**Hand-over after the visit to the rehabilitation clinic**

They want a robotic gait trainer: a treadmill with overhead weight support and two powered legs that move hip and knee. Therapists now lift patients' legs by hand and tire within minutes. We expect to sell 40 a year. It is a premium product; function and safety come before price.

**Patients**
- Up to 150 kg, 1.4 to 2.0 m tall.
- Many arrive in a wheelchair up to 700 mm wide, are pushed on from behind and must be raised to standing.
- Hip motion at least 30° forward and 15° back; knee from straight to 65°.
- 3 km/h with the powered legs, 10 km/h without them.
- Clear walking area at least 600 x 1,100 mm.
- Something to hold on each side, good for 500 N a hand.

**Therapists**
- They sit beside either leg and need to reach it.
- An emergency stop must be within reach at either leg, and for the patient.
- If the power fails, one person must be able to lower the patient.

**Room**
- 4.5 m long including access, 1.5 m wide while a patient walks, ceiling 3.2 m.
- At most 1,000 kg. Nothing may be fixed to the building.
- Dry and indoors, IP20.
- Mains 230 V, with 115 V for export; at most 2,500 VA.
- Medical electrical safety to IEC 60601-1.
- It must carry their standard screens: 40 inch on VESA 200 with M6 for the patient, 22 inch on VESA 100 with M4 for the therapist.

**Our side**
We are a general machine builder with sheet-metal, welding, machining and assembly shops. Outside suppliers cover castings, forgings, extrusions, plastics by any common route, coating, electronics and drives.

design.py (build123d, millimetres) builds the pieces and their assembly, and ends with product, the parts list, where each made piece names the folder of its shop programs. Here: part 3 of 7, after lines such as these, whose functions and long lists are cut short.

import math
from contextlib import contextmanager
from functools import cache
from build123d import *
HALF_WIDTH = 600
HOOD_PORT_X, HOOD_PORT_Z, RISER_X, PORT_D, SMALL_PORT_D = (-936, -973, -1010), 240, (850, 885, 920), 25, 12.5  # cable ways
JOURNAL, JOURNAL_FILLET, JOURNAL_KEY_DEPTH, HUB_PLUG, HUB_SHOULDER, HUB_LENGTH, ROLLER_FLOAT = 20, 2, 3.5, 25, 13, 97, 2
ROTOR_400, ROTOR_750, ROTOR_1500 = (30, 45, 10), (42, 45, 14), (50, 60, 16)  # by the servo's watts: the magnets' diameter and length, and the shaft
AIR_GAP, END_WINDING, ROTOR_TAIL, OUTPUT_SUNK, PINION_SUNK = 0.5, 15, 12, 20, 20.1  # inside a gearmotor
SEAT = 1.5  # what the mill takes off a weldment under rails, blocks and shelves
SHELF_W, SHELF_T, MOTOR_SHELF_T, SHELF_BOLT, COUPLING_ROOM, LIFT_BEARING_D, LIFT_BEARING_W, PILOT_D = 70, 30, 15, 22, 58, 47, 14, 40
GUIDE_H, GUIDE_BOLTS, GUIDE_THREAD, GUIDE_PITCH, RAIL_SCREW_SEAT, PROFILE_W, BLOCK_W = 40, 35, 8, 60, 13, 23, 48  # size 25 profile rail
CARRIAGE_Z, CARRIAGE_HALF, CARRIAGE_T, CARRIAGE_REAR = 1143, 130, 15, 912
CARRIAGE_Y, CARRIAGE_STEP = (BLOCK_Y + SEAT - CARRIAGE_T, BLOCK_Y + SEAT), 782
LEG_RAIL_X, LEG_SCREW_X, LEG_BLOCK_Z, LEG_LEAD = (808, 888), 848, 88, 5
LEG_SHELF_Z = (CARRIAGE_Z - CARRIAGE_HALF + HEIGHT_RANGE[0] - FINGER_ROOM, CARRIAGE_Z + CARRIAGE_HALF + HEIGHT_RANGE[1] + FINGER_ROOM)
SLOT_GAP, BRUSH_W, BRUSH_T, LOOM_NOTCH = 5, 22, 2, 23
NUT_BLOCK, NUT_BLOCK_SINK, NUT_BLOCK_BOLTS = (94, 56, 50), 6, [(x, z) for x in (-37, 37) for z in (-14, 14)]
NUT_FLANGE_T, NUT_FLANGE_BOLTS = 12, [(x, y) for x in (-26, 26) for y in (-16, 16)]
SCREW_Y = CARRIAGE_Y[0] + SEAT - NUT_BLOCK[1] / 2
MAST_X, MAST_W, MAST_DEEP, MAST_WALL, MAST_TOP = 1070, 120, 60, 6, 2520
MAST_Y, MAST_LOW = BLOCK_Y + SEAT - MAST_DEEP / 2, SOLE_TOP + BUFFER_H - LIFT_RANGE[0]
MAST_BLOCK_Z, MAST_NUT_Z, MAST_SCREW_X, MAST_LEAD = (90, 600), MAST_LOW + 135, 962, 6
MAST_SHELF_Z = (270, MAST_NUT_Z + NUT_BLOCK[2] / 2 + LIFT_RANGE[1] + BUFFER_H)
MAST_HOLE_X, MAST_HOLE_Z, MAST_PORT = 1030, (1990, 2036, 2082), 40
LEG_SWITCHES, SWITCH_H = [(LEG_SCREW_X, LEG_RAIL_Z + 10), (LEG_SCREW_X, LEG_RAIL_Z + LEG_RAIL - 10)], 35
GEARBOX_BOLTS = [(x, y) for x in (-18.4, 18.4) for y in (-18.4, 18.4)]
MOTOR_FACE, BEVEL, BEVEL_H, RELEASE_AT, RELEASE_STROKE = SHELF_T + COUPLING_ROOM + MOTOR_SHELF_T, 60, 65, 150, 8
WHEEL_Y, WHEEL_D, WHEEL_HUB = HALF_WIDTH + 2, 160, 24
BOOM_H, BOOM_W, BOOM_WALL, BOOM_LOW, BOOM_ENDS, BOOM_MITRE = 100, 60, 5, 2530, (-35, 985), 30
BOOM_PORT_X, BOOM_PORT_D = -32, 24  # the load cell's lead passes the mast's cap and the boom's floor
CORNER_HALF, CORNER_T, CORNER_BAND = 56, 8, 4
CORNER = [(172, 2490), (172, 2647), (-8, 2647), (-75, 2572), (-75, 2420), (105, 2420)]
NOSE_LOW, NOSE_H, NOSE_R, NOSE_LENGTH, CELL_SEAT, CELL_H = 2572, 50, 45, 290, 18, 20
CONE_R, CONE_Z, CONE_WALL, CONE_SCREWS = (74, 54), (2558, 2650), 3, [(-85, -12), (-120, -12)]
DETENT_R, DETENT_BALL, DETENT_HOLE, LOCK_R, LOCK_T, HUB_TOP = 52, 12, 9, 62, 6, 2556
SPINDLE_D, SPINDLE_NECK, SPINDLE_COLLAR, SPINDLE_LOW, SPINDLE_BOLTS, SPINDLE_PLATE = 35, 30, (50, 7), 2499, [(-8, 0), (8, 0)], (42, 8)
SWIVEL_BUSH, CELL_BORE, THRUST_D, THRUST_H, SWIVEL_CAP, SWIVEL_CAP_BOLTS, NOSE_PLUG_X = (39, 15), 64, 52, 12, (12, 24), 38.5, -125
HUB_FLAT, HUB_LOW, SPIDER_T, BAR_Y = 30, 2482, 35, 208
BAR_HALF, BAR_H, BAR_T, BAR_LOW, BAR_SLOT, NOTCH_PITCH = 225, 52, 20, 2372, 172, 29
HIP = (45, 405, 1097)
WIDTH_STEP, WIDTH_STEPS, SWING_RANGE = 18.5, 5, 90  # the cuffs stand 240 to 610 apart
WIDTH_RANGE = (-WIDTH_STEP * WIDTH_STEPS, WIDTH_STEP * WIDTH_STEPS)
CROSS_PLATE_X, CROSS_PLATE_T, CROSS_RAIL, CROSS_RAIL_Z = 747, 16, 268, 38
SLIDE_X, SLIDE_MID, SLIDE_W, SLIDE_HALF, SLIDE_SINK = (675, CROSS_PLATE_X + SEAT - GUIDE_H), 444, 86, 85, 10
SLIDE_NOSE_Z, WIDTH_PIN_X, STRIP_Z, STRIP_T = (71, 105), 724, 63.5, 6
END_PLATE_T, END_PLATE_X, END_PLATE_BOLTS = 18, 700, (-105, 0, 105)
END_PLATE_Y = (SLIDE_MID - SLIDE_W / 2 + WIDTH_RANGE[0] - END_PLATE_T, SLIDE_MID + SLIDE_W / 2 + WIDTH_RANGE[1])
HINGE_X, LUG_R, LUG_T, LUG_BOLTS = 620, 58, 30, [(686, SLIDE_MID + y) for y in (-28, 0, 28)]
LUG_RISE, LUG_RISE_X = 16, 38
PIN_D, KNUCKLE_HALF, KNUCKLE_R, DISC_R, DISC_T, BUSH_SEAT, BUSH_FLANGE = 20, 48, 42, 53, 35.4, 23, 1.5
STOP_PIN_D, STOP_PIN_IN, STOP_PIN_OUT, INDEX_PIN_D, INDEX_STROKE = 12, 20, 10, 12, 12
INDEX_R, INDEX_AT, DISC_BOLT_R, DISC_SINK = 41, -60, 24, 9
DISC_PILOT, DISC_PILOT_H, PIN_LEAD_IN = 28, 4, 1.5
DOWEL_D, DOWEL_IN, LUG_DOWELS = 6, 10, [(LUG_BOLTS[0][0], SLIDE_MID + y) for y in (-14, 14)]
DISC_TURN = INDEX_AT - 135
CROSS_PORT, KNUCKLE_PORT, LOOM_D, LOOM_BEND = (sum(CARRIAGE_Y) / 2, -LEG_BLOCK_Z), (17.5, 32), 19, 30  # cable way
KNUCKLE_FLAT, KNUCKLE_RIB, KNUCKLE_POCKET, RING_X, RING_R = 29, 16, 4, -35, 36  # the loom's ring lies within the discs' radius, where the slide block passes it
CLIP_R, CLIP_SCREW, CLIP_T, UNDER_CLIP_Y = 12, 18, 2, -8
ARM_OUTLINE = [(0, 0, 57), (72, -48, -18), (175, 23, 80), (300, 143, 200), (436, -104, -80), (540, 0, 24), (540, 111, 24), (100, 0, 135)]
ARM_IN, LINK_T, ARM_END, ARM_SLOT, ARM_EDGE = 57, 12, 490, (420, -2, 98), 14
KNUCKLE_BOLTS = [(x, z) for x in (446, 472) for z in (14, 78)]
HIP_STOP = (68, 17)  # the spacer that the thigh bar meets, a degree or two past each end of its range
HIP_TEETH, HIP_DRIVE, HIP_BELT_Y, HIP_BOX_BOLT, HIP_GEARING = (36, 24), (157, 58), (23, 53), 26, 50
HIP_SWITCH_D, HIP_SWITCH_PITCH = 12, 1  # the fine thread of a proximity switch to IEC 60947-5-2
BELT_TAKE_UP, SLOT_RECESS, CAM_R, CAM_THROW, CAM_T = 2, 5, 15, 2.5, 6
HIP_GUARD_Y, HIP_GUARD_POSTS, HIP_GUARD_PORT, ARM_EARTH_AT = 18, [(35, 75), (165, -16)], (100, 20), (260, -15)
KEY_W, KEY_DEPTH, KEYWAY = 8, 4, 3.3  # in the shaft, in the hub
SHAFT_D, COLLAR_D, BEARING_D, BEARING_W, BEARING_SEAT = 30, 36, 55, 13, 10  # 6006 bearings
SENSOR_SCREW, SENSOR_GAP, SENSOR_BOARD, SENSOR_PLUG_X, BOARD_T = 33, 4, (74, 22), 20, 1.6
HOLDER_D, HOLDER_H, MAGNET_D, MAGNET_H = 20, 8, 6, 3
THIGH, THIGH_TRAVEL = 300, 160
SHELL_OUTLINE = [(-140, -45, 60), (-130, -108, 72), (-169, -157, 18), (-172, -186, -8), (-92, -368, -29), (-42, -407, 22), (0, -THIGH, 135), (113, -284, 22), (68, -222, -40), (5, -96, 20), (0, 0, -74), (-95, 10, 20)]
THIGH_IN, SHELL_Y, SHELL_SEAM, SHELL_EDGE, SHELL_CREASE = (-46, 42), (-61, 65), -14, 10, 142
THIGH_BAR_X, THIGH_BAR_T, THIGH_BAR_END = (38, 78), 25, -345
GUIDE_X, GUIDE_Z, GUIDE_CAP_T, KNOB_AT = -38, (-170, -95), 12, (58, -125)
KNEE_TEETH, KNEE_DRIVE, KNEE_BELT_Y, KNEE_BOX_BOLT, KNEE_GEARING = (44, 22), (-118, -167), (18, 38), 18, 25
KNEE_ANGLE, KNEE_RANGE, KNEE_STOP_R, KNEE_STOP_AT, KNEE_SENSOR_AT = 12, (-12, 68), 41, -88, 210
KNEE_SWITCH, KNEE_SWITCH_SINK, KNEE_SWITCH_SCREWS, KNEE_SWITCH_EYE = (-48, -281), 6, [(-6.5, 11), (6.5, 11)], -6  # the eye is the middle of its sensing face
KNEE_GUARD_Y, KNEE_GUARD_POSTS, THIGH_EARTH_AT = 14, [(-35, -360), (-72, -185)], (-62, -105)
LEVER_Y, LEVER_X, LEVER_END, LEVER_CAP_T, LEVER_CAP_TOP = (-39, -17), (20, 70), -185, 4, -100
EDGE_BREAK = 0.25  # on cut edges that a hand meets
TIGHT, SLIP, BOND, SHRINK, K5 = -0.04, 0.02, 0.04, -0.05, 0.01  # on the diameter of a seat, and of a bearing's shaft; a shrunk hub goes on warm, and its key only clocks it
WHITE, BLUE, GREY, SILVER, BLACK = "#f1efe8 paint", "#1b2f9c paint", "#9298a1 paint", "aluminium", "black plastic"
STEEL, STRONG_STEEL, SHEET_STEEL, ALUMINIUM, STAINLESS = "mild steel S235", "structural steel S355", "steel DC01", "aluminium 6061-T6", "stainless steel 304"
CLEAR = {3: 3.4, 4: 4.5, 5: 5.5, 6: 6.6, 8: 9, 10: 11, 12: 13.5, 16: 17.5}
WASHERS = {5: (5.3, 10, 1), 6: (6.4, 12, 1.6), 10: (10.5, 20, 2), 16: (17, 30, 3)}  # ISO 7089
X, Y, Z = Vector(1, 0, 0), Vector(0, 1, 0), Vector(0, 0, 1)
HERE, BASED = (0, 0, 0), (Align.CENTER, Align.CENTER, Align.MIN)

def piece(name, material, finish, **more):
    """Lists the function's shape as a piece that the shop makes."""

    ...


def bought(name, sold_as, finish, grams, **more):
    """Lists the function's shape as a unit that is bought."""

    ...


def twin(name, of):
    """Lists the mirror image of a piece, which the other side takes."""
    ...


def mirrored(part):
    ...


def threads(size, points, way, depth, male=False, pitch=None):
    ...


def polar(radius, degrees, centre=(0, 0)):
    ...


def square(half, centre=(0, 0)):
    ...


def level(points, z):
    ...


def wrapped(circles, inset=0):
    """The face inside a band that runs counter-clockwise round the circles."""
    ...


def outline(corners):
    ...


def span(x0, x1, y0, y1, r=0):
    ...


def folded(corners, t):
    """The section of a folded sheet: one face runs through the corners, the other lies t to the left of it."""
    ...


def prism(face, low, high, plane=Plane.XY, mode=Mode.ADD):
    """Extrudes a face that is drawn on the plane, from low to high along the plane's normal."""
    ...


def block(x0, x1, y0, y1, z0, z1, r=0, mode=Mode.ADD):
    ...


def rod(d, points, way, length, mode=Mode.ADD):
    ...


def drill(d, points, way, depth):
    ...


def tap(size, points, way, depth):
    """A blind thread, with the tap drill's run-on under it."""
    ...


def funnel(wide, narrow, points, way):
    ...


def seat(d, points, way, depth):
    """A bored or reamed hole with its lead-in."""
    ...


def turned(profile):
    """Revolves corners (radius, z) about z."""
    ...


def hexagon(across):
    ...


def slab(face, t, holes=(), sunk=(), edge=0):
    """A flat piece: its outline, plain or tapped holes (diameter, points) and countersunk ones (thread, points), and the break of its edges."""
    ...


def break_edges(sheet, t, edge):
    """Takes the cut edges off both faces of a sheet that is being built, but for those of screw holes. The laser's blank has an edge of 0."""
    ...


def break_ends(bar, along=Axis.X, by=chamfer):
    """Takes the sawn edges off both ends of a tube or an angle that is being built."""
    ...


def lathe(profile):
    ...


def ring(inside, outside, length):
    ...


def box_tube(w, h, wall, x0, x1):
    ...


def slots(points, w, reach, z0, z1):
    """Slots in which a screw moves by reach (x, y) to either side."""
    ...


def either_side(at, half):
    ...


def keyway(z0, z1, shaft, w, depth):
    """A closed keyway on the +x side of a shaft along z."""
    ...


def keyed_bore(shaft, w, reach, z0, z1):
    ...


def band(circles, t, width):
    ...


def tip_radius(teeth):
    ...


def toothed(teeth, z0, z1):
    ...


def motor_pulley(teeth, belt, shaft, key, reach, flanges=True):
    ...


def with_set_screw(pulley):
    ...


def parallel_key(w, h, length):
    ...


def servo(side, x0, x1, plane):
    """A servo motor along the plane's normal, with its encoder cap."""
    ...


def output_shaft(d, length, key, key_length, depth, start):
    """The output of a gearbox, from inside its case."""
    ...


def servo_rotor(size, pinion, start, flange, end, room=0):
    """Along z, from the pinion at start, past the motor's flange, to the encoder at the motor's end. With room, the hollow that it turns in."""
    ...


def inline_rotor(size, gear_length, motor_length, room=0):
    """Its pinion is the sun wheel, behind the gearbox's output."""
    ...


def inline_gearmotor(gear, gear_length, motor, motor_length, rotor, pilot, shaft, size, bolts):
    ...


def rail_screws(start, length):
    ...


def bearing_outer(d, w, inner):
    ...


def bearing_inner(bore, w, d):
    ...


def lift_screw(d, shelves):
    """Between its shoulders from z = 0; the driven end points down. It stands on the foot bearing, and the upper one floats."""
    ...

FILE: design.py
def lift_nut(screw, body, under):
    with BuildPart() as nut:
        prism(span(-35, 35, -25, 25, 10), -NUT_FLANGE_T, 0)
        rod(body, [(0, 0, -NUT_FLANGE_T - under)], Z, NUT_FLANGE_T + under + 45)
        drill(screw + 0.1, [(0, 0, 45)], -Z, 120)
        drill(CLEAR[6], level(NUT_FLANGE_BOLTS, 0), -Z, NUT_FLANGE_T)
    return nut.part


BALL_SCREW, LEAD_SCREW = "ball screw 25 x 5 with flanged nut, ends machined", "lead screw Tr32 x 6 with bronze nut and safety nut, ends machined"


@bought("Ball screw", BALL_SCREW, "steel", 3100)
def make_ball_screw():
    return lift_screw(25, LEG_SHELF_Z)


@bought("Ball nut", BALL_SCREW, "steel", 480)
def make_ball_nut():
    return lift_nut(25, 40, 2)


@bought("Lead screw", LEAD_SCREW, "steel", 4500)
def make_lead_screw():
    return lift_screw(32, MAST_SHELF_Z)


@bought("Lead nut", LEAD_SCREW, "bronze", 850)
def make_lead_nut():
    return lift_nut(32, 46, 28)


def nut_block(bore):
    """The nut has half a millimetre all round, and is screwed tight where its screw holds it."""
    w, deep, h = NUT_BLOCK
    with BuildPart() as housing:
        block(-w / 2, w / 2, -deep / 2, deep / 2, -h / 2, h / 2, 2)
        seat(bore, [(0, 0, h / 2)], -Z, h)
        tap(6, level(NUT_FLANGE_BOLTS, h / 2), -Z, 16)
        for d, depth in ((CLEAR[8], deep), (14, NUT_BLOCK_SINK)):
            drill(d, [(x, -deep / 2, z) for x, z in NUT_BLOCK_BOLTS], Y, depth)
    return housing.part


@piece("Ball nut block", ALUMINIUM, SILVER)
def make_ball_nut_block():
    return nut_block(41)


@piece("Lead nut block", ALUMINIUM, SILVER)
def make_lead_nut_block():
    return nut_block(47)


@bought("Coupling", "jaw coupling 40 x 48, clamp hubs bored 14, 21 N m", SILVER, 150)
def make_coupling():
    return lathe([(7, 0), (20, 0), (20, 17), (18, 17), (18, 31), (20, 31), (20, 48), (7, 48)])


LIFT_DRIVE = "servo gearmotor 400 W 1.27 N m 3000 rpm with absolute encoder and brake 1.5 N m, planetary gearbox 10:1"
BOOM_DRIVE = LIFT_DRIVE + ", hand release for the brake"
LIFT_GEARBOX_LENGTH, LIFT_MOTOR_LENGTH = 72, 140


@bought("Lift gearmotor", LIFT_DRIVE, "black paint", 2360, threads=threads(5, level(GEARBOX_BOLTS, 0), -Z, 14))
def make_lift_gearmotor():
    return inline_gearmotor(60, LIFT_GEARBOX_LENGTH, 60, LIFT_MOTOR_LENGTH, ROTOR_400, PILOT_D - 2 * SLIP, 14, 5, GEARBOX_BOLTS)


@bought("Lift gearmotor rotor", LIFT_DRIVE, "steel", 340)
def make_lift_gearmotor_rotor():
    return inline_rotor(ROTOR_400, LIFT_GEARBOX_LENGTH, LIFT_MOTOR_LENGTH)


@bought("Lift gearmotor shaft", LIFT_DRIVE, "steel", 150)
def make_lift_gearmotor_shaft():
    return output_shaft(14, 40, 0, 0, 0, 0)


@bought("Boom gearmotor", BOOM_DRIVE, "black paint", 2410, threads=threads(5, level(GEARBOX_BOLTS, 0), -Z, 14))
def make_boom_gearmotor():
    with BuildPart() as case:
        add(make_lift_gearmotor())
        drill(8.1, [(0, -30, -RELEASE_AT)], Y, 24)
    return case.part


@bought("Boom gearmotor rotor", BOOM_DRIVE, "steel", 340)
def make_boom_gearmotor_rotor():
    return make_lift_gearmotor_rotor()


@bought("Boom gearmotor shaft", BOOM_DRIVE, "steel", 150)
def make_boom_gearmotor_shaft():
    return make_lift_gearmotor_shaft()


@bought("Brake release", BOOM_DRIVE, "red plastic", 40)
def make_brake_release():
    """From the motor's axis. The brake is off while the knob is pulled."""
    neck = HALF_WIDTH - SCREW_Y
    return lathe([(0, 6), (4, 6), (4, neck), (7, neck), (7, neck + 10), (11, neck + 14), (11, neck + 22, 3), (0, neck + 22)])


BEVEL_BOX = "bevel gearbox 1:1, 25 N m, through shaft and side shaft 14"
WHEEL_SEAT = WHEEL_Y - SCREW_Y


@bought("Bevel gearbox", BEVEL_BOX, SILVER, 650, threads=threads(5, level(GEARBOX_BOLTS, 0), -Z, 14))
def make_bevel_gearbox():
    with BuildPart() as case:
        block(-BEVEL / 2, BEVEL / 2, -BEVEL / 2, BEVEL / 2, -BEVEL_H, 0, 4)
        rod(PILOT_D - 2 * SLIP, [HERE], Z, 3)
        rod(24, [(0, 0, -BEVEL_H / 2)], Y, WHEEL_SEAT - 8)
        drill(14.1, [(0, 0, 3)], -Z, BEVEL_H + 3)
        drill(24.1, [(0, 0, -6)], -Z, 16)
        drill(14.1, [(0, 0, -BEVEL_H / 2)], Y, WHEEL_SEAT)
        drill(20.1, [(0, 14, -BEVEL_H / 2)], Y, 10)
        drill(5, level(GEARBOX_BOLTS, 0), -Z, 14)
    return case.part


@bought("Bevel through shaft", BEVEL_BOX, "steel", 210)
def make_bevel_through_shaft():
    end = -BEVEL_H - 30
    return lathe([(0, end), (6.5, end), (7, end + 0.5), (7, -21.95), (12, -21.95), (12, -6.05), (7, -6.05), (7, 39.5), (6.5, 40), (0, 40)])


@bought("Bevel side shaft", BEVEL_BOX, "steel", 150)
def make_bevel_side_shaft():
    end = WHEEL_SEAT + WHEEL_HUB
    with BuildPart() as shaft:
        turned([(0, 7.1), (7, 7.1), (7, 14.05), (10, 14.05), (10, 23.95), (7, 23.95), (7, end - 0.5), (6.5, end), (0, end)])
        keyway(WHEEL_SEAT + 2, WHEEL_SEAT + 22, 14, 5, 3)
    return shaft.part


@bought("Handwheel", "safety handwheel 160 with folding handle, bored 14 with keyway", "red plastic", 620, threads=threads(5, [(-7, 0, WHEEL_HUB / 2)], -X, 13))
def make_handwheel():
    """It lowers the patient without power, 6 a turn."""
    r = WHEEL_D / 2
    with BuildPart() as wheel:
        turned([(0, 0), (20, 0), (20, 17), (r - 16, 26), (r - 16, 20, 2), (r, 20, 7), (r, 44, 7), (r - 16, 44, 2), (r - 16, 32), (20, WHEEL_HUB), (0, WHEEL_HUB)])
        rod(16, [(r - 12, 0, 37)], -X, 62)
        keyed_bore(14, 5, 2.3, 0, WHEEL_HUB)
        drill(5, [(0, 0, WHEEL_HUB / 2)], -X, 20)
    return wheel.part


@bought("Limit switch", "inductive limit switch 24 V, 6 mm on steel, 12 x 35, stud M6", "yellow plastic", 25, threads=threads(6, [(0, 0, 0)], -Z, 8, True))
def make_limit_switch():
    return lathe([(0, -8), (3, -8), (3, 0), (6, 0), (6, SWITCH_H), (0, SWITCH_H)])


CARRIAGE_BOLTS = [p for x in LEG_RAIL_X for z in (-LEG_BLOCK_Z, LEG_BLOCK_Z) for p in square(GUIDE_BOLTS / 2, (x, z))]


@piece("Carriage plate", STEEL, BLUE)
def make_carriage_plate():
    """Its seats are milled after welding: the rail blocks' underneath, the nut block's on top. The cables pass the column's slot in one of the notches."""
    root, (w, _, h) = CROSS_PLATE_X + CROSS_PLATE_T, NUT_BLOCK
    with BuildPart() as plate:
        add(slab(span(root, CARRIAGE_REAR, -CARRIAGE_HALF, CARRIAGE_HALF), CARRIAGE_T, [(CLEAR[6], CARRIAGE_BOLTS), (8, [(LEG_SCREW_X + x, z) for x, z in NUT_BLOCK_BOLTS])]))
        block(CARRIAGE_STEP, CARRIAGE_REAR, -CARRIAGE_HALF, CARRIAGE_HALF, 0, SEAT, mode=Mode.SUBTRACT)
        block(LEG_SCREW_X - w / 2 - 9, LEG_SCREW_X + w / 2 + 9, -h / 2 - 1, h / 2 + 1, CARRIAGE_T - SEAT, CARRIAGE_T, 8, Mode.SUBTRACT)
        for z in (-LEG_BLOCK_Z, LEG_BLOCK_Z):
            block(root - 10, LEG_RAIL_X[0] + 4, z - LOOM_NOTCH / 2, z + LOOM_NOTCH / 2, 0, CARRIAGE_T, 6, Mode.SUBTRACT)
    return plate.part


# ================================================================ mast and boom, welded
MAST_BOLTS = [p for z in MAST_BLOCK_Z for p in square(GUIDE_BOLTS / 2, (z, 0))]


@piece("Mast", STEEL, WHITE)
def make_mast():
    """Both rail blocks' seats are milled in one set-up after welding. The boom's load pushes each block against one flank of its seat."""
    with BuildPart() as mast:
        box_tube(MAST_W, MAST_DEEP, MAST_WALL, 0, MAST_TOP - MAST_LOW)
        for z, flank in zip(MAST_BLOCK_Z, (1, -1)):
            block(z - 42, z + 42, *sorted((flank * BLOCK_W / 2, -flank * (BLOCK_W / 2 + 1))), -MAST_DEEP / 2, SEAT - MAST_DEEP / 2, 8, Mode.SUBTRACT)
        drill(CLEAR[6], level(MAST_BOLTS, -MAST_DEEP / 2), Z, MAST_WALL)
        drill(15, level(MAST_BOLTS + [(z - MAST_LOW, MAST_X - MAST_HOLE_X) for z in MAST_HOLE_Z], MAST_DEEP / 2), -Z, MAST_WALL)
        drill(SMALL_PORT_D, [(MAST_PORT, -MAST_W / 2, 0)], Y, MAST_WALL)  # cable way
    return mast.part


@piece("Mast ear", STEEL, WHITE)
def make_mast_ear():  # faced after welding
    return slab(span(-NUT_BLOCK[0] / 2, MAST_X - MAST_W / 2 - MAST_SCREW_X, -NUT_BLOCK[2] / 2, NUT_BLOCK[2] / 2), CARRIAGE_T - SEAT, [(8, NUT_BLOCK_BOLTS)])


@piece("Mast cap", STEEL, WHITE)
def make_mast_cap():
    return slab(span(CORNER[3][0] + CORNER_BAND + 1, CORNER[0][0] - CORNER_BAND, -CORNER_HALF, CORNER_HALF), BOOM_LOW - MAST_TOP, [(BOOM_PORT_D, [(BOOM_PORT_X, 0)])])


@piece("Boom", STEEL, WHITE)
def make_boom():
    """Its heel reaches across the mast, so that its moment goes straight into the mast's front and rear walls."""
    lean, (heel, end) = BOOM_H / 2 * math.tan(math.radians(BOOM_MITRE)), BOOM_ENDS
    with BuildPart() as boom:
        box_tube(BOOM_W, BOOM_H, BOOM_WALL, heel - lean, end + lean)
        prism(outline([(heel - lean, -BOOM_H / 2), (heel + lean, BOOM_H / 2), (heel - lean, BOOM_H / 2)]), -BOOM_W, BOOM_W, Plane.XZ, Mode.SUBTRACT)  # under the corner's band
        prism(outline([(end - lean, -BOOM_H / 2), (end + lean, -BOOM_H / 2), (end + lean, BOOM_H / 2)]), -BOOM_W, BOOM_W, Plane.XZ, Mode.SUBTRACT)
        break_ends(boom, by=fillet)
        port = [(BOOM_PORT_X, 0, BOOM_WALL - BOOM_H / 2)]
        drill(BOOM_PORT_D, port, -Z, BOOM_WALL)
        funnel(BOOM_PORT_D + 4, BOOM_PORT_D, port, -Z)  # the lead lies over this edge; the corner is welded shut and stoved, so it takes no grommet
    return boom.part


@piece("Boom end", STEEL, WHITE)
def make_boom_end():
    return slab(outline([(0, -BOOM_W / 2, 7), (47.5, -BOOM_W / 2), (47.5, BOOM_W / 2), (0, BOOM_W / 2, 7)]), 3)


CORNER_BENT = [(x, z - BOOM_LOW) for x, z in CORNER]


@piece("Corner plate", STEEL, WHITE)
def make_corner_plate():
    return slab(outline([(*c, 2 * CORNER_BAND) for c in CORNER_BENT]), CORNER_T)


@piece("Corner rear band", STEEL, WHITE)
def make_corner_rear_band():
    _, (x, z), top, rear, low, _ = CORNER_BENT
    with BuildPart() as strip:
        prism(folded([(x - CORNER_BAND, z), (*top, 2 * CORNER_BAND), (*rear, 2 * CORNER_BAND), low], CORNER_BAND), -CORNER_HALF, CORNER_HALF, Plane.XZ)
    return strip.part


@piece("Corner front band", STEEL, WHITE)
def make_corner_front_band():
    knee, (x, z), *_, low = CORNER_BENT
    with BuildPart() as strip:
        prism(folded([low, (*knee, 2 * CORNER_BAND), (x, z)], CORNER_BAND), -CORNER_HALF, CORNER_HALF, Plane.XZ)
        prism(span(-BOOM_W / 2 - 0.15, BOOM_W / 2 + 0.15, -0.15, BOOM_H + 0.15, 7), x - 10, x, Plane.YZ, Mode.SUBTRACT)
    return strip.part


CELL_LEAD_Y, SWIVEL_BOLTS = 12, [polar(SWIVEL_CAP_BOLTS, 45 + 90 * k) for k in range(4)]


@piece("Boom nose", STEEL, WHITE)
def make_boom_nose():
    half = BOOM_W / 2 - BOOM_WALL - 0.15
    with BuildPart() as nose:
        prism(wrapped([(0, 0, NOSE_R), (-48, half + 21, -21), (2 - NOSE_LENGTH, half - 2, 2), (2 - NOSE_LENGTH, 2 - half, 2), (-48, -half - 21, -21)]), 0, NOSE_H)
        seat(SWIVEL_BUSH[0], [HERE], Z, NOSE_H)
        drill(CELL_BORE, [(0, 0, NOSE_H)], -Z, NOSE_H - CELL_SEAT)
        tap(6, level(SWIVEL_BOLTS, NOSE_H), -Z, 16)
        tap(10, [(NOSE_PLUG_X, -CELL_LEAD_Y, 0)], Z, 16)  # for a lifting eye
        block(-NOSE_LENGTH, 0, CELL_LEAD_Y - 6.5, CELL_LEAD_Y + 6.5, NOSE_H - 18, NOSE_H, mode=Mode.SUBTRACT)
        tap(20, [(-DETENT_R, 0, 0)], Z, 23)
        tap(4, level(CONE_SCREWS, NOSE_H), -Z, 10)
    return nose.part


@piece("Hub cone", "PA12", WHITE)
def make_hub_cone():
    (low_r, top_r), (low, top), half = CONE_R, [z - NOSE_LOW for z in CONE_Z], BOOM_W / 2 - BOOM_WALL + 0.5
    with BuildPart() as cone:
        turned([(0, low), (low_r, low, 4), (top_r, top, 16), (0, top)])
        prism(outline([(-140, NOSE_H), (-30, NOSE_H), (-30, NOSE_H + 14), (-140, NOSE_H + 14, 8)]), -half - 3, half + 3, Plane.XZ)
        revolve(Plane.XZ * outline([(0, low), (low_r - 2 * CONE_WALL, low), (top_r - CONE_WALL, top - CONE_WALL, 13), (0, top - CONE_WALL)]), Axis.Z, mode=Mode.SUBTRACT)
        block(-100, -40, -half - 4, half + 4, low, NOSE_H, mode=Mode.SUBTRACT)
        drill(CLEAR[4], level(CONE_SCREWS, NOSE_H), Z, 14)
        drill(8.5, level(CONE_SCREWS, NOSE_H + 4), Z, 10)
    return cone.part


@bought("Flanged bush", "flanged plain bearing 20 x 23 x 16.5, PTFE lined", "bronze", 15)
def make_flanged_bush():
    return lathe([(10.025, -15), (11.2, -15), (11.53, -14.4), (11.53, 0), (15, 0), (15, BUSH_FLANGE), (10.025, BUSH_FLANGE)])


@bought("Load cell", "ring load cell 5 kN, 64 x 20, bore 36, 24 V amplified", "steel", 300)
def make_load_cell():
    r = CELL_BORE / 2 - 0.2
    return lathe([(18, 0), (r, 0), (r, CELL_H - 3), (26, CELL_H - 3), (26, CELL_H), (18, CELL_H)])


THRUST = "thrust ball bearing 51107, 35 x 52 x 12"


@bought("Thrust bearing seat", THRUST, "steel", 50)
def make_thrust_bearing_seat():
    return ring(37, THRUST_D, THRUST_H - 4)


@bought("Thrust bearing washer", THRUST, "steel", 30)
def make_thrust_bearing_washer():
    return ring(SPINDLE_D, THRUST_D, 4)


@bought("Swivel bush", "plain bearing 35 x 39 x 15, PTFE lined", "bronze", 27)
def make_swivel_bush():
    r, (outside, length) = SPINDLE_D / 2 + 0.025, SWIVEL_BUSH
    return lathe([(r, 0), (outside / 2 - 0.3, 0), (outside / 2 + 0.03, 0.6), (outside / 2 + 0.03, length - 0.6), (outside / 2 - 0.3, length), (r, length)])


SPINDLE_SHOULDER = -2
LOCK_BOSS = NOSE_LOW + SPINDLE_SHOULDER - HUB_TOP


@piece("Swivel spindle", "alloy steel 42CrMo4", "blackened steel")
def make_swivel_spindle():  # quenched and tempered; it hangs by its collar, and two bushes 59 apart take the hanger's tilt
    r, neck, (collar, thick) = (SPINDLE_D - SLIP) / 2, (SPINDLE_NECK - SLIP) / 2, SPINDLE_COLLAR
    low, shoulder, top = SPINDLE_LOW - NOSE_LOW, SPINDLE_SHOULDER, NOSE_H + SWIVEL_CAP[1]
    with BuildPart() as spindle:
        turned([(0, low), (neck - 1, low), (neck, low + 1), (neck, shoulder, 0.8), (r, shoulder), (r, NOSE_H), (collar / 2, NOSE_H), (collar / 2, NOSE_H + thick), (r, NOSE_H + thick), (r, top - 1), (r - 1, top), (0, top)])
        tap(8, level(SPINDLE_BOLTS, low), Z, 20)
    return spindle.part


@piece("Swivel cap", "steel C45", "blackened steel")
def make_swivel_cap():  # carries the upper bush, and centres the thrust bearing's seat
    (flange, top), pilot, low = SWIVEL_CAP, (CELL_BORE - 2 * SLIP) / 2, 3 - THRUST_H
    with BuildPart() as cap:
        turned([(0, low), (pilot - 0.5, low), (pilot, low + 0.5), (pilot, 0), (NOSE_R, 0), (NOSE_R, flange), (31, flange), (31, top), (0, top)])
        drill(SWIVEL_BUSH[0], [(0, 0, low)], Z, top - low)
        seat(THRUST_D + 0.4, [(0, 0, low)], Z, SPINDLE_COLLAR[1] + 0.5 - low)
        drill(CLEAR[6], level(SWIVEL_BOLTS, flange), -Z, flange)
    return cap.part


@piece("Spindle plate", STRONG_STEEL, "zinc steel")
def make_spindle_plate():  # the hanger rests on it, and either screw bears the patient alone
    return slab(Face(Wire.make_circle(SPINDLE_PLATE[0] / 2)), SPINDLE_PLATE[1], [(CLEAR[8], SPINDLE_BOLTS)])


@piece("Lock plate", "steel C45", "blackened steel")
def make_lock_plate():
    with BuildPart() as plate:
        turned([(0, 0), (LOCK_R, 0), (LOCK_R, LOCK_T), (22, LOCK_T), (22, LOCK_BOSS), (0, LOCK_BOSS)])
        drill(SPINDLE_NECK + 0.1, [HERE], Z, LOCK_BOSS)
        funnel(SPINDLE_NECK + 1.7, SPINDLE_NECK + 0.1, [(0, 0, LOCK_BOSS)], -Z)
        drill(DETENT_HOLE, [(*polar(DETENT_R, 30 * k), LOCK_T) for k in range(12)], -Z, LOCK_T)
    return plate.part


DETENT = "spring ball plunger M20 x 30, ball 12, 140 N, thread lock"


@bought("Detent body", DETENT, "blackened steel", 48, threads=threads(20, [(0, 0, 0)], Z, 30, True))
def make_detent_body():
    r = DETENT_BALL / 2 + 0.03
    return lathe([(r, 0), (10, 0), (10, 30), (0, 30), (0, 13), (r, 13)])


@bought("Detent ball", DETENT, "steel", 7)
def make_detent_ball():
    with BuildPart() as ball:
        Sphere(DETENT_BALL / 2)
    return ball.part


@piece("Hanger hub", ALUMINIUM, GREY)
def make_hanger_hub():
    with BuildPart() as hub:
        block(-HUB_FLAT, HUB_FLAT, -HUB_FLAT, HUB_FLAT, HUB_LOW - HUB_TOP, 0, 12)
        seat(SPINDLE_NECK + SLIP, [HERE], -Z, HUB_TOP - HUB_LOW)
        drill(SPINDLE_PLATE[0] + 2, [(0, 0, HUB_LOW - HUB_TOP)], Z, SPINDLE_LOW - 1 - HUB_LOW)
    return hub.part


@piece("Hanger arm", ALUMINIUM, GREY)
def make_hanger_arm():
    tip, low = BAR_Y * math.sqrt(2), BAR_LOW + BAR_H - HUB_TOP
    return slab(outline([(HUB_FLAT, -70), (tip - 34, low + 22, 22), (tip - 16, low), (tip + 18, low), (tip + 6, low + 38, 30), (HUB_FLAT, -10)]), SPIDER_T)


@piece("Hanger bar", ALUMINIUM, GREY)
def make_hanger_bar():
    with BuildPart() as bar:
        with BuildSketch() as side:
            RectangleRounded(2 * BAR_HALF, BAR_H, 3)
            with Locations((0, BAR_H / 2 - 3)), GridLocations(NOTCH_PITCH, 0, 11, 1):
                Circle(8, mode=Mode.SUBTRACT)
            fillet(side.vertices().group_by(Axis.Y)[-1].sort_by(Axis.X)[1:-1], 1)  # the straps slide over the notches' lips
            with Locations((-BAR_SLOT, BAR_H / 2), (BAR_SLOT, BAR_H / 2)):
                SlotOverall(68, 9, rotation=90, mode=Mode.SUBTRACT)
        extrude(amount=BAR_T)
    return bar.part


# ================================================================ cross slide and swing hinge
END_PLATE_MID = [y + END_PLATE_T / 2 for y in END_PLATE_Y]
CROSS_RAIL_Y = SLIDE_MID - CROSS_RAIL / 2
SLIDE_BOLTS = [p for s in (-1, 1) for p in square(GUIDE_BOLTS / 2, (SLIDE_MID, s * CROSS_RAIL_Z))]


@piece("Cross plate", STEEL, BLUE)
def make_cross_plate(edge=EDGE_BREAK):
    bolts = [(y, z) for y in END_PLATE_MID for z in END_PLATE_BOLTS]
    rails = [(y, s * CROSS_RAIL_Z) for y in rail_screws(CROSS_RAIL_Y, CROSS_RAIL) for s in (-1, 1)]
    ports = [(CROSS_PORT[0], s * CROSS_PORT[1]) for s in (-1, 1)]
    ends = END_PLATE_Y[0], END_PLATE_Y[1] + END_PLATE_T
    with BuildPart() as plate:
        add(slab(span(*ends, -CARRIAGE_HALF, CARRIAGE_HALF, 4), CROSS_PLATE_T, [(PORT_D, ports), (6, rails)], [(6, bolts)], edge))
        for s in (-1, 1):  # milled after welding; each rail is pushed against its groove's inner flank
            block(*ends, *sorted((s * (CROSS_RAIL_Z - PROFILE_W / 2), s * (CROSS_RAIL_Z + PROFILE_W / 2 + 1))), 0, SEAT, mode=Mode.SUBTRACT)
    return plate.part


@piece("Index strip", STEEL, BLUE)
def make_index_strip():
    half = WIDTH_RANGE[1] + 16
    with BuildPart() as strip:
        block(SLIDE_X[1] + 3 - WIDTH_PIN_X, CROSS_PLATE_X - WIDTH_PIN_X, -half, half, 0, STRIP_T)
        slots([(0, WIDTH_STEP * k) for k in range(-WIDTH_STEPS, WIDTH_STEPS + 1)], INDEX_PIN_D + 0.5, (1.75, 0), 0, STRIP_T)
    return strip.part


@piece("Slide end plate", ALUMINIUM, BLUE)
def make_slide_end_plate():
    front = END_PLATE_X - CROSS_PLATE_X
    with BuildPart() as plate:
        prism(outline([(front, -CARRIAGE_HALF, 10), (0, -CARRIAGE_HALF), (0, CARRIAGE_HALF), (front, CARRIAGE_HALF, 10)]), 0, END_PLATE_T)
        tap(6, [(0, z, END_PLATE_T / 2) for z in END_PLATE_BOLTS], -X, 18)
    return plate.part


@piece("Slide block", ALUMINIUM, BLUE)
def make_slide_block():
    """x = 0 lies on the rail blocks; the nose reaches back over the index strip."""
    front, (low, high), pin = SLIDE_X[0] - SLIDE_X[1], SLIDE_NOSE_Z, WIDTH_PIN_X - SLIDE_X[1]
    nose = [(0, low, 5), (pin + 18, low, 2), (pin + 18, high, 2), (-2, high, 2), (-2, SLIDE_HALF, 5)]
    with BuildPart() as slide:
        prism(outline([(front, -SLIDE_HALF, 2), (0, -SLIDE_HALF, 2), *nose, (front, SLIDE_HALF, 2)]), -SLIDE_W / 2, SLIDE_W / 2)
        for s in (-1, 1):
            tap(10, [(x - SLIDE_X[1], s * SLIDE_HALF, y - SLIDE_MID) for x, y in LUG_BOLTS], Y * -s, 24)
            seat(DOWEL_D - SLIP, [(x - SLIDE_X[1], s * SLIDE_HALF, y - SLIDE_MID) for x, y in LUG_DOWELS], Y * -s, DOWEL_IN + 2)
        for d, depth in ((CLEAR[6], -front), (11, SLIDE_SINK)):
            drill(d, [(front, z, y - SLIDE_MID) for y, z in SLIDE_BOLTS], X, depth)
        drill(20, [(pin, high, 0)], -Y, high - low)
    return slide.part


def star_knob(size, thread, neck, d, collar=0):
    """From the screw's tip at z = 0."""
    top, boss = thread + neck, collar / 2 or size
    with BuildPart() as knob:
        turned([(0, 0), (size / 2 - 1, 0), (size / 2, 1), (size / 2, thread), (boss, thread), (boss, top), (d / 2, top + 3), (d / 2, top + 14, 4), (0, top + 14)])
        drill(d * 0.3, [(*polar(d * 0.57, 72 * k + 180), top) for k in range(5)], Z, 14)
    return knob.part


@bought("Thigh knob", "star knob 50 with brass-tipped screw M10 x 35", BLACK, 70, threads=threads(10, [(0, 0, 0)], Z, 35, True))
def make_thigh_knob():
    return star_knob(10, 35, 20, 50)


@bought("Shank knob", "star knob 32 with brass-tipped screw M8 x 14, stainless", "steel", 25, threads=threads(8, [(0, 0, 0)], Z, 14, True))
def make_shank_knob():
    return star_knob(8, 14, 6, 32)


LUG_SCREWS, LUG_PINS = ([(x - HINGE_X, y - HIP[1]) for x, y in points] for points in (LUG_BOLTS, LUG_DOWELS))
DISC_BOLT_ANGLES = range(45, 360, 90)
DISC_BOLTS = [polar(DISC_BOLT_R, a) for a in DISC_BOLT_ANGLES]


def hinge_lug(slope):
    """Its rear rises in a slope to a boss, through which it is screwed to the slide; two dowels put its bore in line with the other lug's."""
    top, plan = LUG_T + LUG_RISE, wrapped([(0, 0, LUG_R), (70, 7, 10), (70, 71, 10), (55, 71, 10)])
    with BuildPart() as lug:
        prism(plan, 0, top)
        prism(outline([(-LUG_R, LUG_T), (LUG_RISE_X, LUG_T), (LUG_RISE_X + slope, top), (-LUG_R, top)]), -2 * LUG_R, 2 * LUG_R, Plane.XZ, Mode.SUBTRACT)
        seat(PIN_D + SLIP, [(0, 0, LUG_T)], -Z, LUG_T)
        funnel(PIN_D + SLIP + 1, PIN_D + SLIP, [(0, 0, 0)], Z)
        drill(CLEAR[10], level(LUG_SCREWS, top), -Z, top)
        drill(18, level(LUG_SCREWS, top), -Z, LUG_RISE + 11)
        seat(DOWEL_D + SLIP, level(LUG_PINS, 0), Z, DOWEL_IN + 2)
        drill(20, [(*polar(INDEX_R, INDEX_AT), LUG_T)], -Z, LUG_T)
        seat(STOP_PIN_D + TIGHT, [(*polar(INDEX_R, INDEX_AT + 180), 0)], Z, STOP_PIN_IN)
    return lug.part


@piece("Hinge lug", ALUMINIUM, BLUE)
def make_hinge_lug():
    return hinge_lug(LUG_RISE)


@twin("Hinge lug mirrored", "Hinge lug")
def make_hinge_lug_mirrored():
    return mirrored(make_hinge_lug())


def arc_slot(radius, width, start, sweep, z0, z1, centre=(0, 0)):
    with BuildSketch(mode=Mode.PRIVATE) as track:
        SlotArc(Edge.make_three_point_arc(*(polar(radius, start + sweep * k / 2, centre) for k in range(3))), width)
    prism(track.sketch, z0, z1, mode=Mode.SUBTRACT)


@piece("Index disc", ALUMINIUM, SILVER)
def make_index_disc():
    """Its pilot sits in the knuckle's bore."""
    pilot = (DISC_PILOT - SLIP) / 2
    with BuildPart() as disc:
        turned([(0, -DISC_PILOT_H), (pilot - 0.5, -DISC_PILOT_H), (pilot, 0.5 - DISC_PILOT_H), (pilot, 0), (DISC_R - 1, 0), (DISC_R, 1), (DISC_R, DISC_T - 1), (DISC_R - 1, DISC_T), (0, DISC_T)])
        seat(BUSH_SEAT, [(0, 0, DISC_T)], -Z, DISC_T + DISC_PILOT_H)
        drill(CLEAR[8], level(DISC_BOLTS, DISC_T), -Z, DISC_T)
        drill(14, level(DISC_BOLTS, DISC_T), -Z, DISC_SINK)
        drill(INDEX_PIN_D + 0.2, [(*polar(INDEX_R, a), DISC_T) for a in (135, 135 + SWING_RANGE)], -Z, INDEX_STROKE)
        arc_slot(INDEX_R, STOP_PIN_D + 1, -SWING_RANGE / 2 + 0.5, SWING_RANGE - 1, DISC_T - STOP_PIN_OUT, DISC_T)
    return disc.part


KNUCKLE_AT = (HINGE_X - HIP[0], CARRIAGE_Z - HIP[2])
ARM_PLATE_END, KNUCKLE_FRONT = ARM_END - 4, 432 - KNUCKLE_AT[0]

RING_CLIPS = {s: RING_X + s * (RING_R - CLIP_SCREW) for s in (-1, 1)}
UNDER_CLIP_X = RING_X - RING_R - CLIP_SCREW


def knuckle_body():
    front, rear, h = KNUCKLE_FRONT, ARM_PLATE_END - KNUCKLE_AT[0], KNUCKLE_HALF
    inner = [(front + 2, 2 - ARM_IN, 2), (rear - 2, 2 - ARM_IN, 2), (rear + 11, -33, -11), (-50, -43, -21)]
    pocket = outline([(rear, KNUCKLE_POCKET, 11), (rear + 27, KNUCKLE_POCKET, 20), (0, KNUCKLE_FLAT + 16), (rear, KNUCKLE_FLAT + 16)])
    bolts = [polar(DISC_BOLT_R, DISC_TURN + a) for a in DISC_BOLT_ANGLES]
    with BuildPart() as knuckle:
        prism(wrapped([(0, 0, KNUCKLE_R), (rear + 5, ARM_IN - 2, 2), (front + 2, ARM_IN - 2, 2), *inner]), -h, h)
        block(rear, 2 * KNUCKLE_R, KNUCKLE_FLAT, 2 * ARM_IN, -h, h, 11, Mode.SUBTRACT)
        seat(DISC_PILOT, [(0, 0, h)], -Z, 2 * h)
        funnel(DISC_PILOT + 1, DISC_PILOT, [(0, 0, -h)], Z)
        tap(5, [(x, KNUCKLE_FLAT, 0) for x in RING_CLIPS.values()], -Y, 10)
        for s in (-1, 1):
            prism(pocket, *sorted((s * KNUCKLE_RIB, s * h)), mode=Mode.SUBTRACT)
            tap(8, level(bolts, s * h), Z * -s, 16)
            tap(5, [(UNDER_CLIP_X, UNDER_CLIP_Y, s * h)], Z * -s, 10)
            tap(8, [(x - KNUCKLE_AT[0], s * ARM_IN, z - KNUCKLE_AT[1]) for x, z in KNUCKLE_BOLTS], Y * -s, 16)
    return knuckle.part


@piece("Knuckle", ALUMINIUM, SILVER)
def make_knuckle():
    """One bore pilots both discs. The loom's ring lies on the outer flat, and runs through the lower pocket into the port; the other leg takes the knuckle upside down."""
    with BuildPart() as knuckle:
        add(knuckle_body())
        drill(PORT_D, [(KNUCKLE_FRONT, KNUCKLE_PORT[0], s * KNUCKLE_PORT[1]) for s in (-1, 1)], X, ARM_PLATE_END - KNUCKLE_AT[0] + 11 - KNUCKLE_FRONT)
    return knuckle.part


@bought("Loom clip", f"rubber-lined P-clip for a bundle of {LOOM_D}, 14 wide, for M5", "zinc steel", 12)
def make_loom_clip():
    """Its tab lies on y = 0."""
    with BuildPart() as clip:
        rod(2 * CLIP_R, [(0, CLIP_R, -7)], Z, 14)
        block(2, CLIP_SCREW + 6, 0, CLIP_T, -7, 7)
        drill(LOOM_D, [(0, CLIP_R, -7)], Z, 14)
        drill(CLEAR[5], [(CLIP_SCREW, 0, 0)], Y, CLIP_T)
    return clip.part


PIN_HALF = SLIDE_HALF + LUG_T


@piece("Hinge pin", "hardened shaft steel", "steel")
def make_hinge_pin():
    r, end = PIN_D / 2, PIN_HALF - 0.3
    with BuildPart() as pin:
        turned([(0, -end), (r - PIN_LEAD_IN, -end), (r, 2 * PIN_LEAD_IN - end), (r, end - 2 * PIN_LEAD_IN), (r - PIN_LEAD_IN, end), (0, end)])
        for s in (-1, 1):
            tap(8, [(0, 0, s * end)], Z * -s, 18)
    return pin.part

@bought("End washer", "countersunk shaft end washer 32 x 6 for M8", "steel", 30)
def make_end_washer():
    return lathe([(4.5, 0), (16, 0), (16, 5), (15, 6), (8.96, 6), (4.5, 1.54)])


PLUNGER_H, PLUNGER = 42, "spring index plunger M20, hardened pin 12, with cam lever"


@bought("Index plunger", PLUNGER, "steel", 190, threads=threads(20, [(0, 0, 0)], -Z, LUG_T - 2, True))
def make_index_plunger():
    with BuildPart() as sleeve:
        rod(20, [(0, 0, 0)], -Z, LUG_T - 2)
        prism(hexagon(24), 0, 8)
        rod(26, [(0, 0, 8)], Z, PLUNGER_H - 8)
        drill(INDEX_PIN_D + 0.06, [(0, 0, PLUNGER_H)], -Z, LUG_T + PLUNGER_H)
    return sleeve.part


@bought("Index pin", PLUNGER, BLACK, 95)
def make_index_pin():
    r, tip = INDEX_PIN_D / 2, -LUG_T - INDEX_STROKE
    with BuildPart() as pin:
        turned([(0, tip), (r - 0.6, tip), (r, tip + 1), (r, PLUNGER_H), (10, PLUNGER_H), (10, PLUNGER_H + 14, 2), (0, PLUNGER_H + 14)])
        rod(8, [(0, 0, PLUNGER_H + 7)], -X, 20)
        rod(16, [(-18, 0, PLUNGER_H + 7)], -X, 20)
    return pin.part


@bought("Stop pin", "hardened dowel pin ISO 8734, 12 x 30", "steel", 26)
def make_stop_pin():
    r, length = STOP_PIN_D / 2, STOP_PIN_IN + STOP_PIN_OUT
    return lathe([(0, 0), (r - 0.8, 0), (r, 0.8), (r, length - 0.8), (r - 0.8, length), (0, length)])


# ================================================================ what hip and knee share
JOINT_BEARING = "ball bearing 6006-2RS, 30 x 55 x 13"


@bought("Joint bearing outer", JOINT_BEARING, "steel", 75)
def make_joint_bearing_outer():
    return bearing_outer(BEARING_D, BEARING_W, 38)


@bought("Joint bearing inner", JOINT_BEARING, "steel", 45)
def make_joint_bearing_inner():
    return bearing_inner(SHAFT_D, BEARING_W, 38)


def joint_shaft(ends, collar, keys):
    """z is the leg's y. The magnet's holder sits in the outer end."""
    r, c = (SHAFT_D + K5) / 2, COLLAR_D / 2
    with BuildPart() as shaft:
        turned([(0, ends[0]), (r - 1, ends[0]), (r, ends[0] + 1), (r, collar[0]), (c, collar[0]), (c, collar[1]), (r, collar[1]), (r, ends[1] - 1), (r - 1, ends[1]), (0, ends[1])])
        drill(HOLDER_D, [(0, 0, ends[1])], -Z, HOLDER_H)
        for z0, z1 in keys:
            keyway(z0, z1, SHAFT_D, KEY_W, KEY_DEPTH)
    return shaft.part


PROUD = BEARING_W - BEARING_SEAT
HIP_KEYS, KNEE_KEYS = [(-11, 52)], [(-41, -19), (12, 34)]
HIP_COLLAR, KNEE_COLLAR = (PROUD - ARM_IN, -THIGH_BAR_T / 2), (LEVER_Y[1], 7)
HIP_SHAFT, KNEE_SHAFT = (-ARM_IN - BEARING_SEAT, ARM_IN + LINK_T + 1), (THIGH_IN[0] - BEARING_SEAT, THIGH_IN[1] + LINK_T + 1)


@piece("Hip shaft", "steel C45", "steel")
def make_hip_shaft():
    return joint_shaft(HIP_SHAFT, HIP_COLLAR, HIP_KEYS)


@piece("Knee shaft", "steel C45", "steel")
def make_knee_shaft():
    return joint_shaft(KNEE_SHAFT, KNEE_COLLAR, KNEE_KEYS)


@bought("Key 8x63", "parallel key DIN 6885 A 8 x 7 x 63", "steel", 27)
def make_key_8x63():
    return parallel_key(8, 7, 63)


@bought("Key 8x22", "parallel key DIN 6885 A 8 x 7 x 22", "steel", 9)
def make_key_8x22():
    return parallel_key(8, 7, 22)


@bought("Key 5x20", "parallel key DIN 6885 A 5 x 5 x 20", "steel", 4)
def make_key_5x20():
    return parallel_key(5, 5, 20)


def joint_pulley(teeth, belt, start, end, pin=None):
    with BuildPart() as pulley:
        toothed(teeth, belt[0] - 1, end - 1)
        rod(50, [(0, 0, start)], Z, belt[0] - start)
        rod(COLLAR_D + 2, [(0, 0, end - 1)], Z, 0.9)
        keyed_bore(SHAFT_D + SHRINK, KEY_W, KEYWAY, start, end)
        if pin:
            drill(STOP_PIN_D + TIGHT, [(pin[0], s * pin[1], end - 1) for s in (-1, 1)], -Z, STOP_PIN_IN)  # one hole for each side
    return pulley.part


KNEE_PIN = polar(KNEE_STOP_R, KNEE_STOP_AT - KNEE_ANGLE)


@bought("Hip pulley", "toothed pulley 36-8M-30, bored 30 for a shrink fit, with keyway", SILVER, 480)
def make_hip_pulley():
    return joint_pulley(HIP_TEETH[0], HIP_BELT_Y, THIGH_BAR_T / 2, ARM_IN - PROUD)


@bought("Knee pulley", "toothed pulley 44-8M-20, bored 30 for a shrink fit, with keyway and dowel hole", SILVER, 540)
def make_knee_pulley():
    return joint_pulley(KNEE_TEETH[0], KNEE_BELT_Y, KNEE_COLLAR[1], THIGH_IN[1] - PROUD, KNEE_PIN)


@bought("Hip drive pulley", "toothed pulley 24-8M-30, steel, bored 20 F7 with keyway and set screw thread", "steel", 640, threads=threads(5, [(-10, 0, 17)], -X, 17))
def make_hip_drive_pulley():
    return with_set_screw(motor_pulley(HIP_TEETH[1], 30, 20 + BOND, 6, 2.8))


@bought("Knee drive pulley", "toothed pulley 22-8M-20, steel, bored 14 F7 with keyway and set screw thread", "steel", 390, threads=threads(5, [(-7, 0, 12)], -X, 17))
def make_knee_drive_pulley():
    return with_set_screw(motor_pulley(KNEE_TEETH[1], 20, 14 + BOND, 5, 2.3))


@bought("Hip belt", "carbon cord toothed belt 576-8M-30, 8 mm pitch", "black rubber", 90, material="rubber")
def make_hip_belt():
    return band([(0, 0, tip_radius(HIP_TEETH[0])), (*HIP_DRIVE, tip_radius(HIP_TEETH[1]))], 2.6, HIP_BELT_Y[1] - HIP_BELT_Y[0])


@bought("Knee belt", "carbon cord toothed belt 624-8M-20, 8 mm pitch", "black rubber", 65, material="rubber")
def make_knee_belt():
    return band([(0, -THIGH, tip_radius(KNEE_TEETH[0])), (*KNEE_DRIVE, tip_radius(KNEE_TEETH[1]))], 2.6, KNEE_BELT_Y[1] - KNEE_BELT_Y[0])


def angle_rotor(size, head, motor, stage, length, room=0):
    return servo_rotor(size, 2 * (head - PINION_SUNK) - motor, 0, stage, length, room)


def angle_gearmotor(rotor, head, motor, stage, length, shaft, size, bolt):
    """It stands on its back at z = 0; the output points up and the motor along x."""
    along, hollow = Plane((0, 0, motor / 2), Y, X), angle_rotor(rotor, head, motor, stage, length, 0.05)
    with BuildPart() as case:
        block(-head / 2, head / 2, -head / 2, head / 2, 0, head, 7)
        rod(head - 6, [(head / 2, 0, motor / 2)], X, stage - head / 2)
        servo(motor, stage, length, along)
        rod(18, [(length - 40, 0, motor - 2)], Z, 14)  # the sockets for power and for the encoder
        rod(14, [(length - 12, 0, motor - 4)], Z, 16)
        drill(shaft + 10.1, [(0, 0, head)], -Z, OUTPUT_SUNK + 0.1)
        add(along * hollow, mode=Mode.SUBTRACT)
        drill(size, level(square(bolt), 0), Z, 14)
    return case.part


HIP_GEARMOTOR = "servo gearmotor 750 W 2.39 N m 3000 rpm with absolute encoder, right-angle planetary gearbox 50:1 with taper roller bearings, 4 kN radial"
KNEE_GEARMOTOR = "servo gearmotor 400 W 1.27 N m 3000 rpm with absolute encoder, right-angle planetary gearbox 25:1 with taper roller bearings, 2.7 kN radial"
HIP_HEAD, HIP_MOTOR, HIP_STAGE, HIP_MOTOR_END = 76, 80, 112, 252
KNEE_HEAD, KNEE_MOTOR, KNEE_STAGE, KNEE_MOTOR_END = 60, 60, 66, 166


@bought("Hip gearmotor", HIP_GEARMOTOR, "black paint", 5630, threads=threads(6, level(square(HIP_BOX_BOLT), 0), Z, 14))
def make_hip_gearmotor():
    return angle_gearmotor(ROTOR_750, HIP_HEAD, HIP_MOTOR, HIP_STAGE, HIP_MOTOR_END, 20, 6, HIP_BOX_BOLT)


@bought("Hip gearmotor rotor", HIP_GEARMOTOR, "steel", 770)
def make_hip_gearmotor_rotor():
    return angle_rotor(ROTOR_750, HIP_HEAD, HIP_MOTOR, HIP_STAGE, HIP_MOTOR_END)


@bought("Hip gearmotor shaft", HIP_GEARMOTOR, "steel", 195)
def make_hip_gearmotor_shaft():
    return output_shaft(20, 36, 6, 28, JOURNAL_KEY_DEPTH, 5)


@bought("Knee gearmotor", KNEE_GEARMOTOR, "black paint", 2570, threads=threads(5, level(square(KNEE_BOX_BOLT), 0), Z, 14))
def make_knee_gearmotor():
    return angle_gearmotor(ROTOR_400, KNEE_HEAD, KNEE_MOTOR, KNEE_STAGE, KNEE_MOTOR_END, 14, 5, KNEE_BOX_BOLT)


@bought("Knee gearmotor rotor", KNEE_GEARMOTOR, "steel", 330)
def make_knee_gearmotor_rotor():
    return angle_rotor(ROTOR_400, KNEE_HEAD, KNEE_MOTOR, KNEE_STAGE, KNEE_MOTOR_END)


@bought("Knee gearmotor shaft", KNEE_GEARMOTOR, "steel", 140)
def make_knee_gearmotor_shaft():
    return output_shaft(14, 25, 5, 20, 3, 3)


@piece("Magnet holder", ALUMINIUM, SILVER)
def make_magnet_holder():  # keeps the shaft's steel 7 from the magnet's poles
    r, pocket = HOLDER_D / 2 - 0.05, MAGNET_D / 2 + 0.05
    return lathe([(0, 0), (r - 0.5, 0), (r, 0.5), (r, HOLDER_H), (pocket, HOLDER_H), (pocket, HOLDER_H - MAGNET_H), (0, HOLDER_H - MAGNET_H)])


@bought("Angle magnet", f"MAGNET {MAGNET_D}x{MAGNET_H}", "steel", 0.6)
def make_angle_magnet():  # magnetised across its diameter
    r = MAGNET_D / 2
    return lathe([(0, 0), (r - 0.15, 0), (r, 0.2), (r, MAGNET_H - 0.2), (r - 0.15, MAGNET_H), (0, MAGNET_H)])


@piece("Angle sensor board", "FR4", "green")
def make_angle_sensor_board():
    return slab(span(-SENSOR_BOARD[0] / 2, SENSOR_BOARD[0] / 2, -SENSOR_BOARD[1] / 2, SENSOR_BOARD[1] / 2), BOARD_T, [(3.2, either_side((0, 0), SENSOR_SCREW))])


@bought("Hip limit switch", "inductive proximity switch M12 x 1, 53 long, 6 mm on all metals, 24 V", "yellow plastic", 22, threads=threads(HIP_SWITCH_D, [(0, 0, 0)], Z, 53, True, HIP_SWITCH_PITCH))
def make_hip_limit_switch():  # the thigh bar's fork covers it at both ends of the range
    return lathe([(0, 0), (HIP_SWITCH_D / 2, 0), (HIP_SWITCH_D / 2, 53), (0, 53)])


@bought("Knee limit switch", "flat inductive proximity switch 32 x 20 x 8, 8 mm on all metals, 24 V", "yellow plastic", 14)
def make_knee_limit_switch():  # the knee lever's vane leaves it at both ends of the range
    with BuildPart() as switch:
        add(slab(span(-10, 10, -16, 16, 2), 8, [(3.2, KNEE_SWITCH_SCREWS)]))
        drill(5.8, level(KNEE_SWITCH_SCREWS, 8), -Z, 3)
    return switch.part


def joint_seat(centre, sensor_at):
    """On a link plate whose inner face is z = 0: the bearing's seat, from which the plate lifts off by hand, and the sensor's threads."""
    drill(48, [(*centre, 0)], Z, LINK_T)
    seat(BEARING_D + SLIP, [(*centre, 0)], Z, BEARING_SEAT)
    drill(3, [(*polar(s * SENSOR_SCREW, sensor_at, centre), 0) for s in (-1, 1)], Z, LINK_T)


def motor_slots(points, size, reach):
    """The gearmotor slides in these to tension its belt; heads and washers lie under the plate's face."""
    slots(points, CLEAR[size], reach, 0, LINK_T)
    slots(points, WASHERS[size][1] + 1, reach, LINK_T - SLOT_RECESS, LINK_T)


HIP_CAM, KNEE_CAM = (HIP_DRIVE[0] - HIP_HEAD / 2 - CAM_R, HIP_DRIVE[1]), (KNEE_DRIVE[0] + 10, KNEE_DRIVE[1] - KNEE_HEAD / 2 - CAM_R)


@piece("Tension cam", STEEL, "zinc steel")
def make_tension_cam():
    """It turns on its screw, pushes the gearmotor away from the joint, and is clamped there. The second hole takes a pin spanner."""
    return slab(Pos(CAM_THROW, 0) * Face(Wire.make_circle(CAM_R)), CAM_T, [(6, [(0, 0)]), (CLEAR[4], [(10, 0)])])


def belt_guard(cover, within, gearbox, t, holes, edge=0):
    """A sheet that reaches to the cover's wall, between the belt and the cover's openings."""
    with BuildPart() as guard:
        add(slab(wrapped(cover, 6.5), t, holes))
        block(*within, 0, t, mode=Mode.INTERSECT)
        block(*gearbox, 0, t, 4, Mode.SUBTRACT)
        break_edges(guard, t, edge)
    return guard.part


HIP_GUARD_T, KNEE_GUARD_T, GUARD_BORE = 2, 1.5, 53


@piece("Hip belt guard", SHEET_STEEL, "black paint")
def make_hip_belt_guard():
    x, z = (c - HIP_HEAD / 2 - 2 * BELT_TAKE_UP for c in HIP_DRIVE)
    return belt_guard(ARM_OUTLINE, (-60, 180, -70, 97), (x, 220, z, 120), HIP_GUARD_T, [(GUARD_BORE, [(0, 0)]), (22, [HIP_STOP]), (SMALL_PORT_D, [HIP_GUARD_PORT]), (CLEAR[4], HIP_GUARD_POSTS)])


@piece("Knee belt guard", SHEET_STEEL, "black paint")
def make_knee_belt_guard(edge=EDGE_BREAK):
    x, z = KNEE_DRIVE[0] + KNEE_HEAD / 2 + 3, KNEE_DRIVE[1] - KNEE_HEAD / 2 - 2 * BELT_TAKE_UP
    return belt_guard(SHELL_OUTLINE, (-140, 140, -378, GUIDE_Z[0] - 3), (-160, x, z, -150), KNEE_GUARD_T, [(GUARD_BORE, [(0, -THIGH)]), (CLEAR[4], KNEE_GUARD_POSTS)], edge)


def guard_post(length):
    with BuildPart() as post:
        prism(hexagon(8), 0, length)
        rod(4, [(0, 0, 0)], -Z, 8)
        drill(4, [(0, 0, length)], -Z, 10)
    return post.part


def guard_post_threads(length):
    return threads(4, [(0, 0, 0)], -Z, 8, True) + threads(4, [(0, 0, length)], -Z, 10)


@bought("Hip guard post", "hexagon spacer M4 x 75, male and female, steel", "zinc steel", 32, threads=guard_post_threads(HIP_GUARD_Y + ARM_IN))
def make_hip_guard_post():
    return guard_post(HIP_GUARD_Y + ARM_IN)


@bought("Knee guard post", "hexagon spacer M4 x 60, male and female, steel", "zinc steel", 26, threads=guard_post_threads(KNEE_GUARD_Y - THIGH_IN[0]))
def make_knee_guard_post():
    return guard_post(KNEE_GUARD_Y - THIGH_IN[0])


def spacer(d, length, size):
    with BuildPart() as post:
        rod(d, [(0, 0, 0)], Z, length)
        tap(size, [(0, 0, 0)], Z, 18)
        tap(size, [(0, 0, length)], -Z, 18)
    return post.part


# ================================================================ hip arm
ARM_PLATE_INSET, THIGH_PLATE_INSET = 18, 15
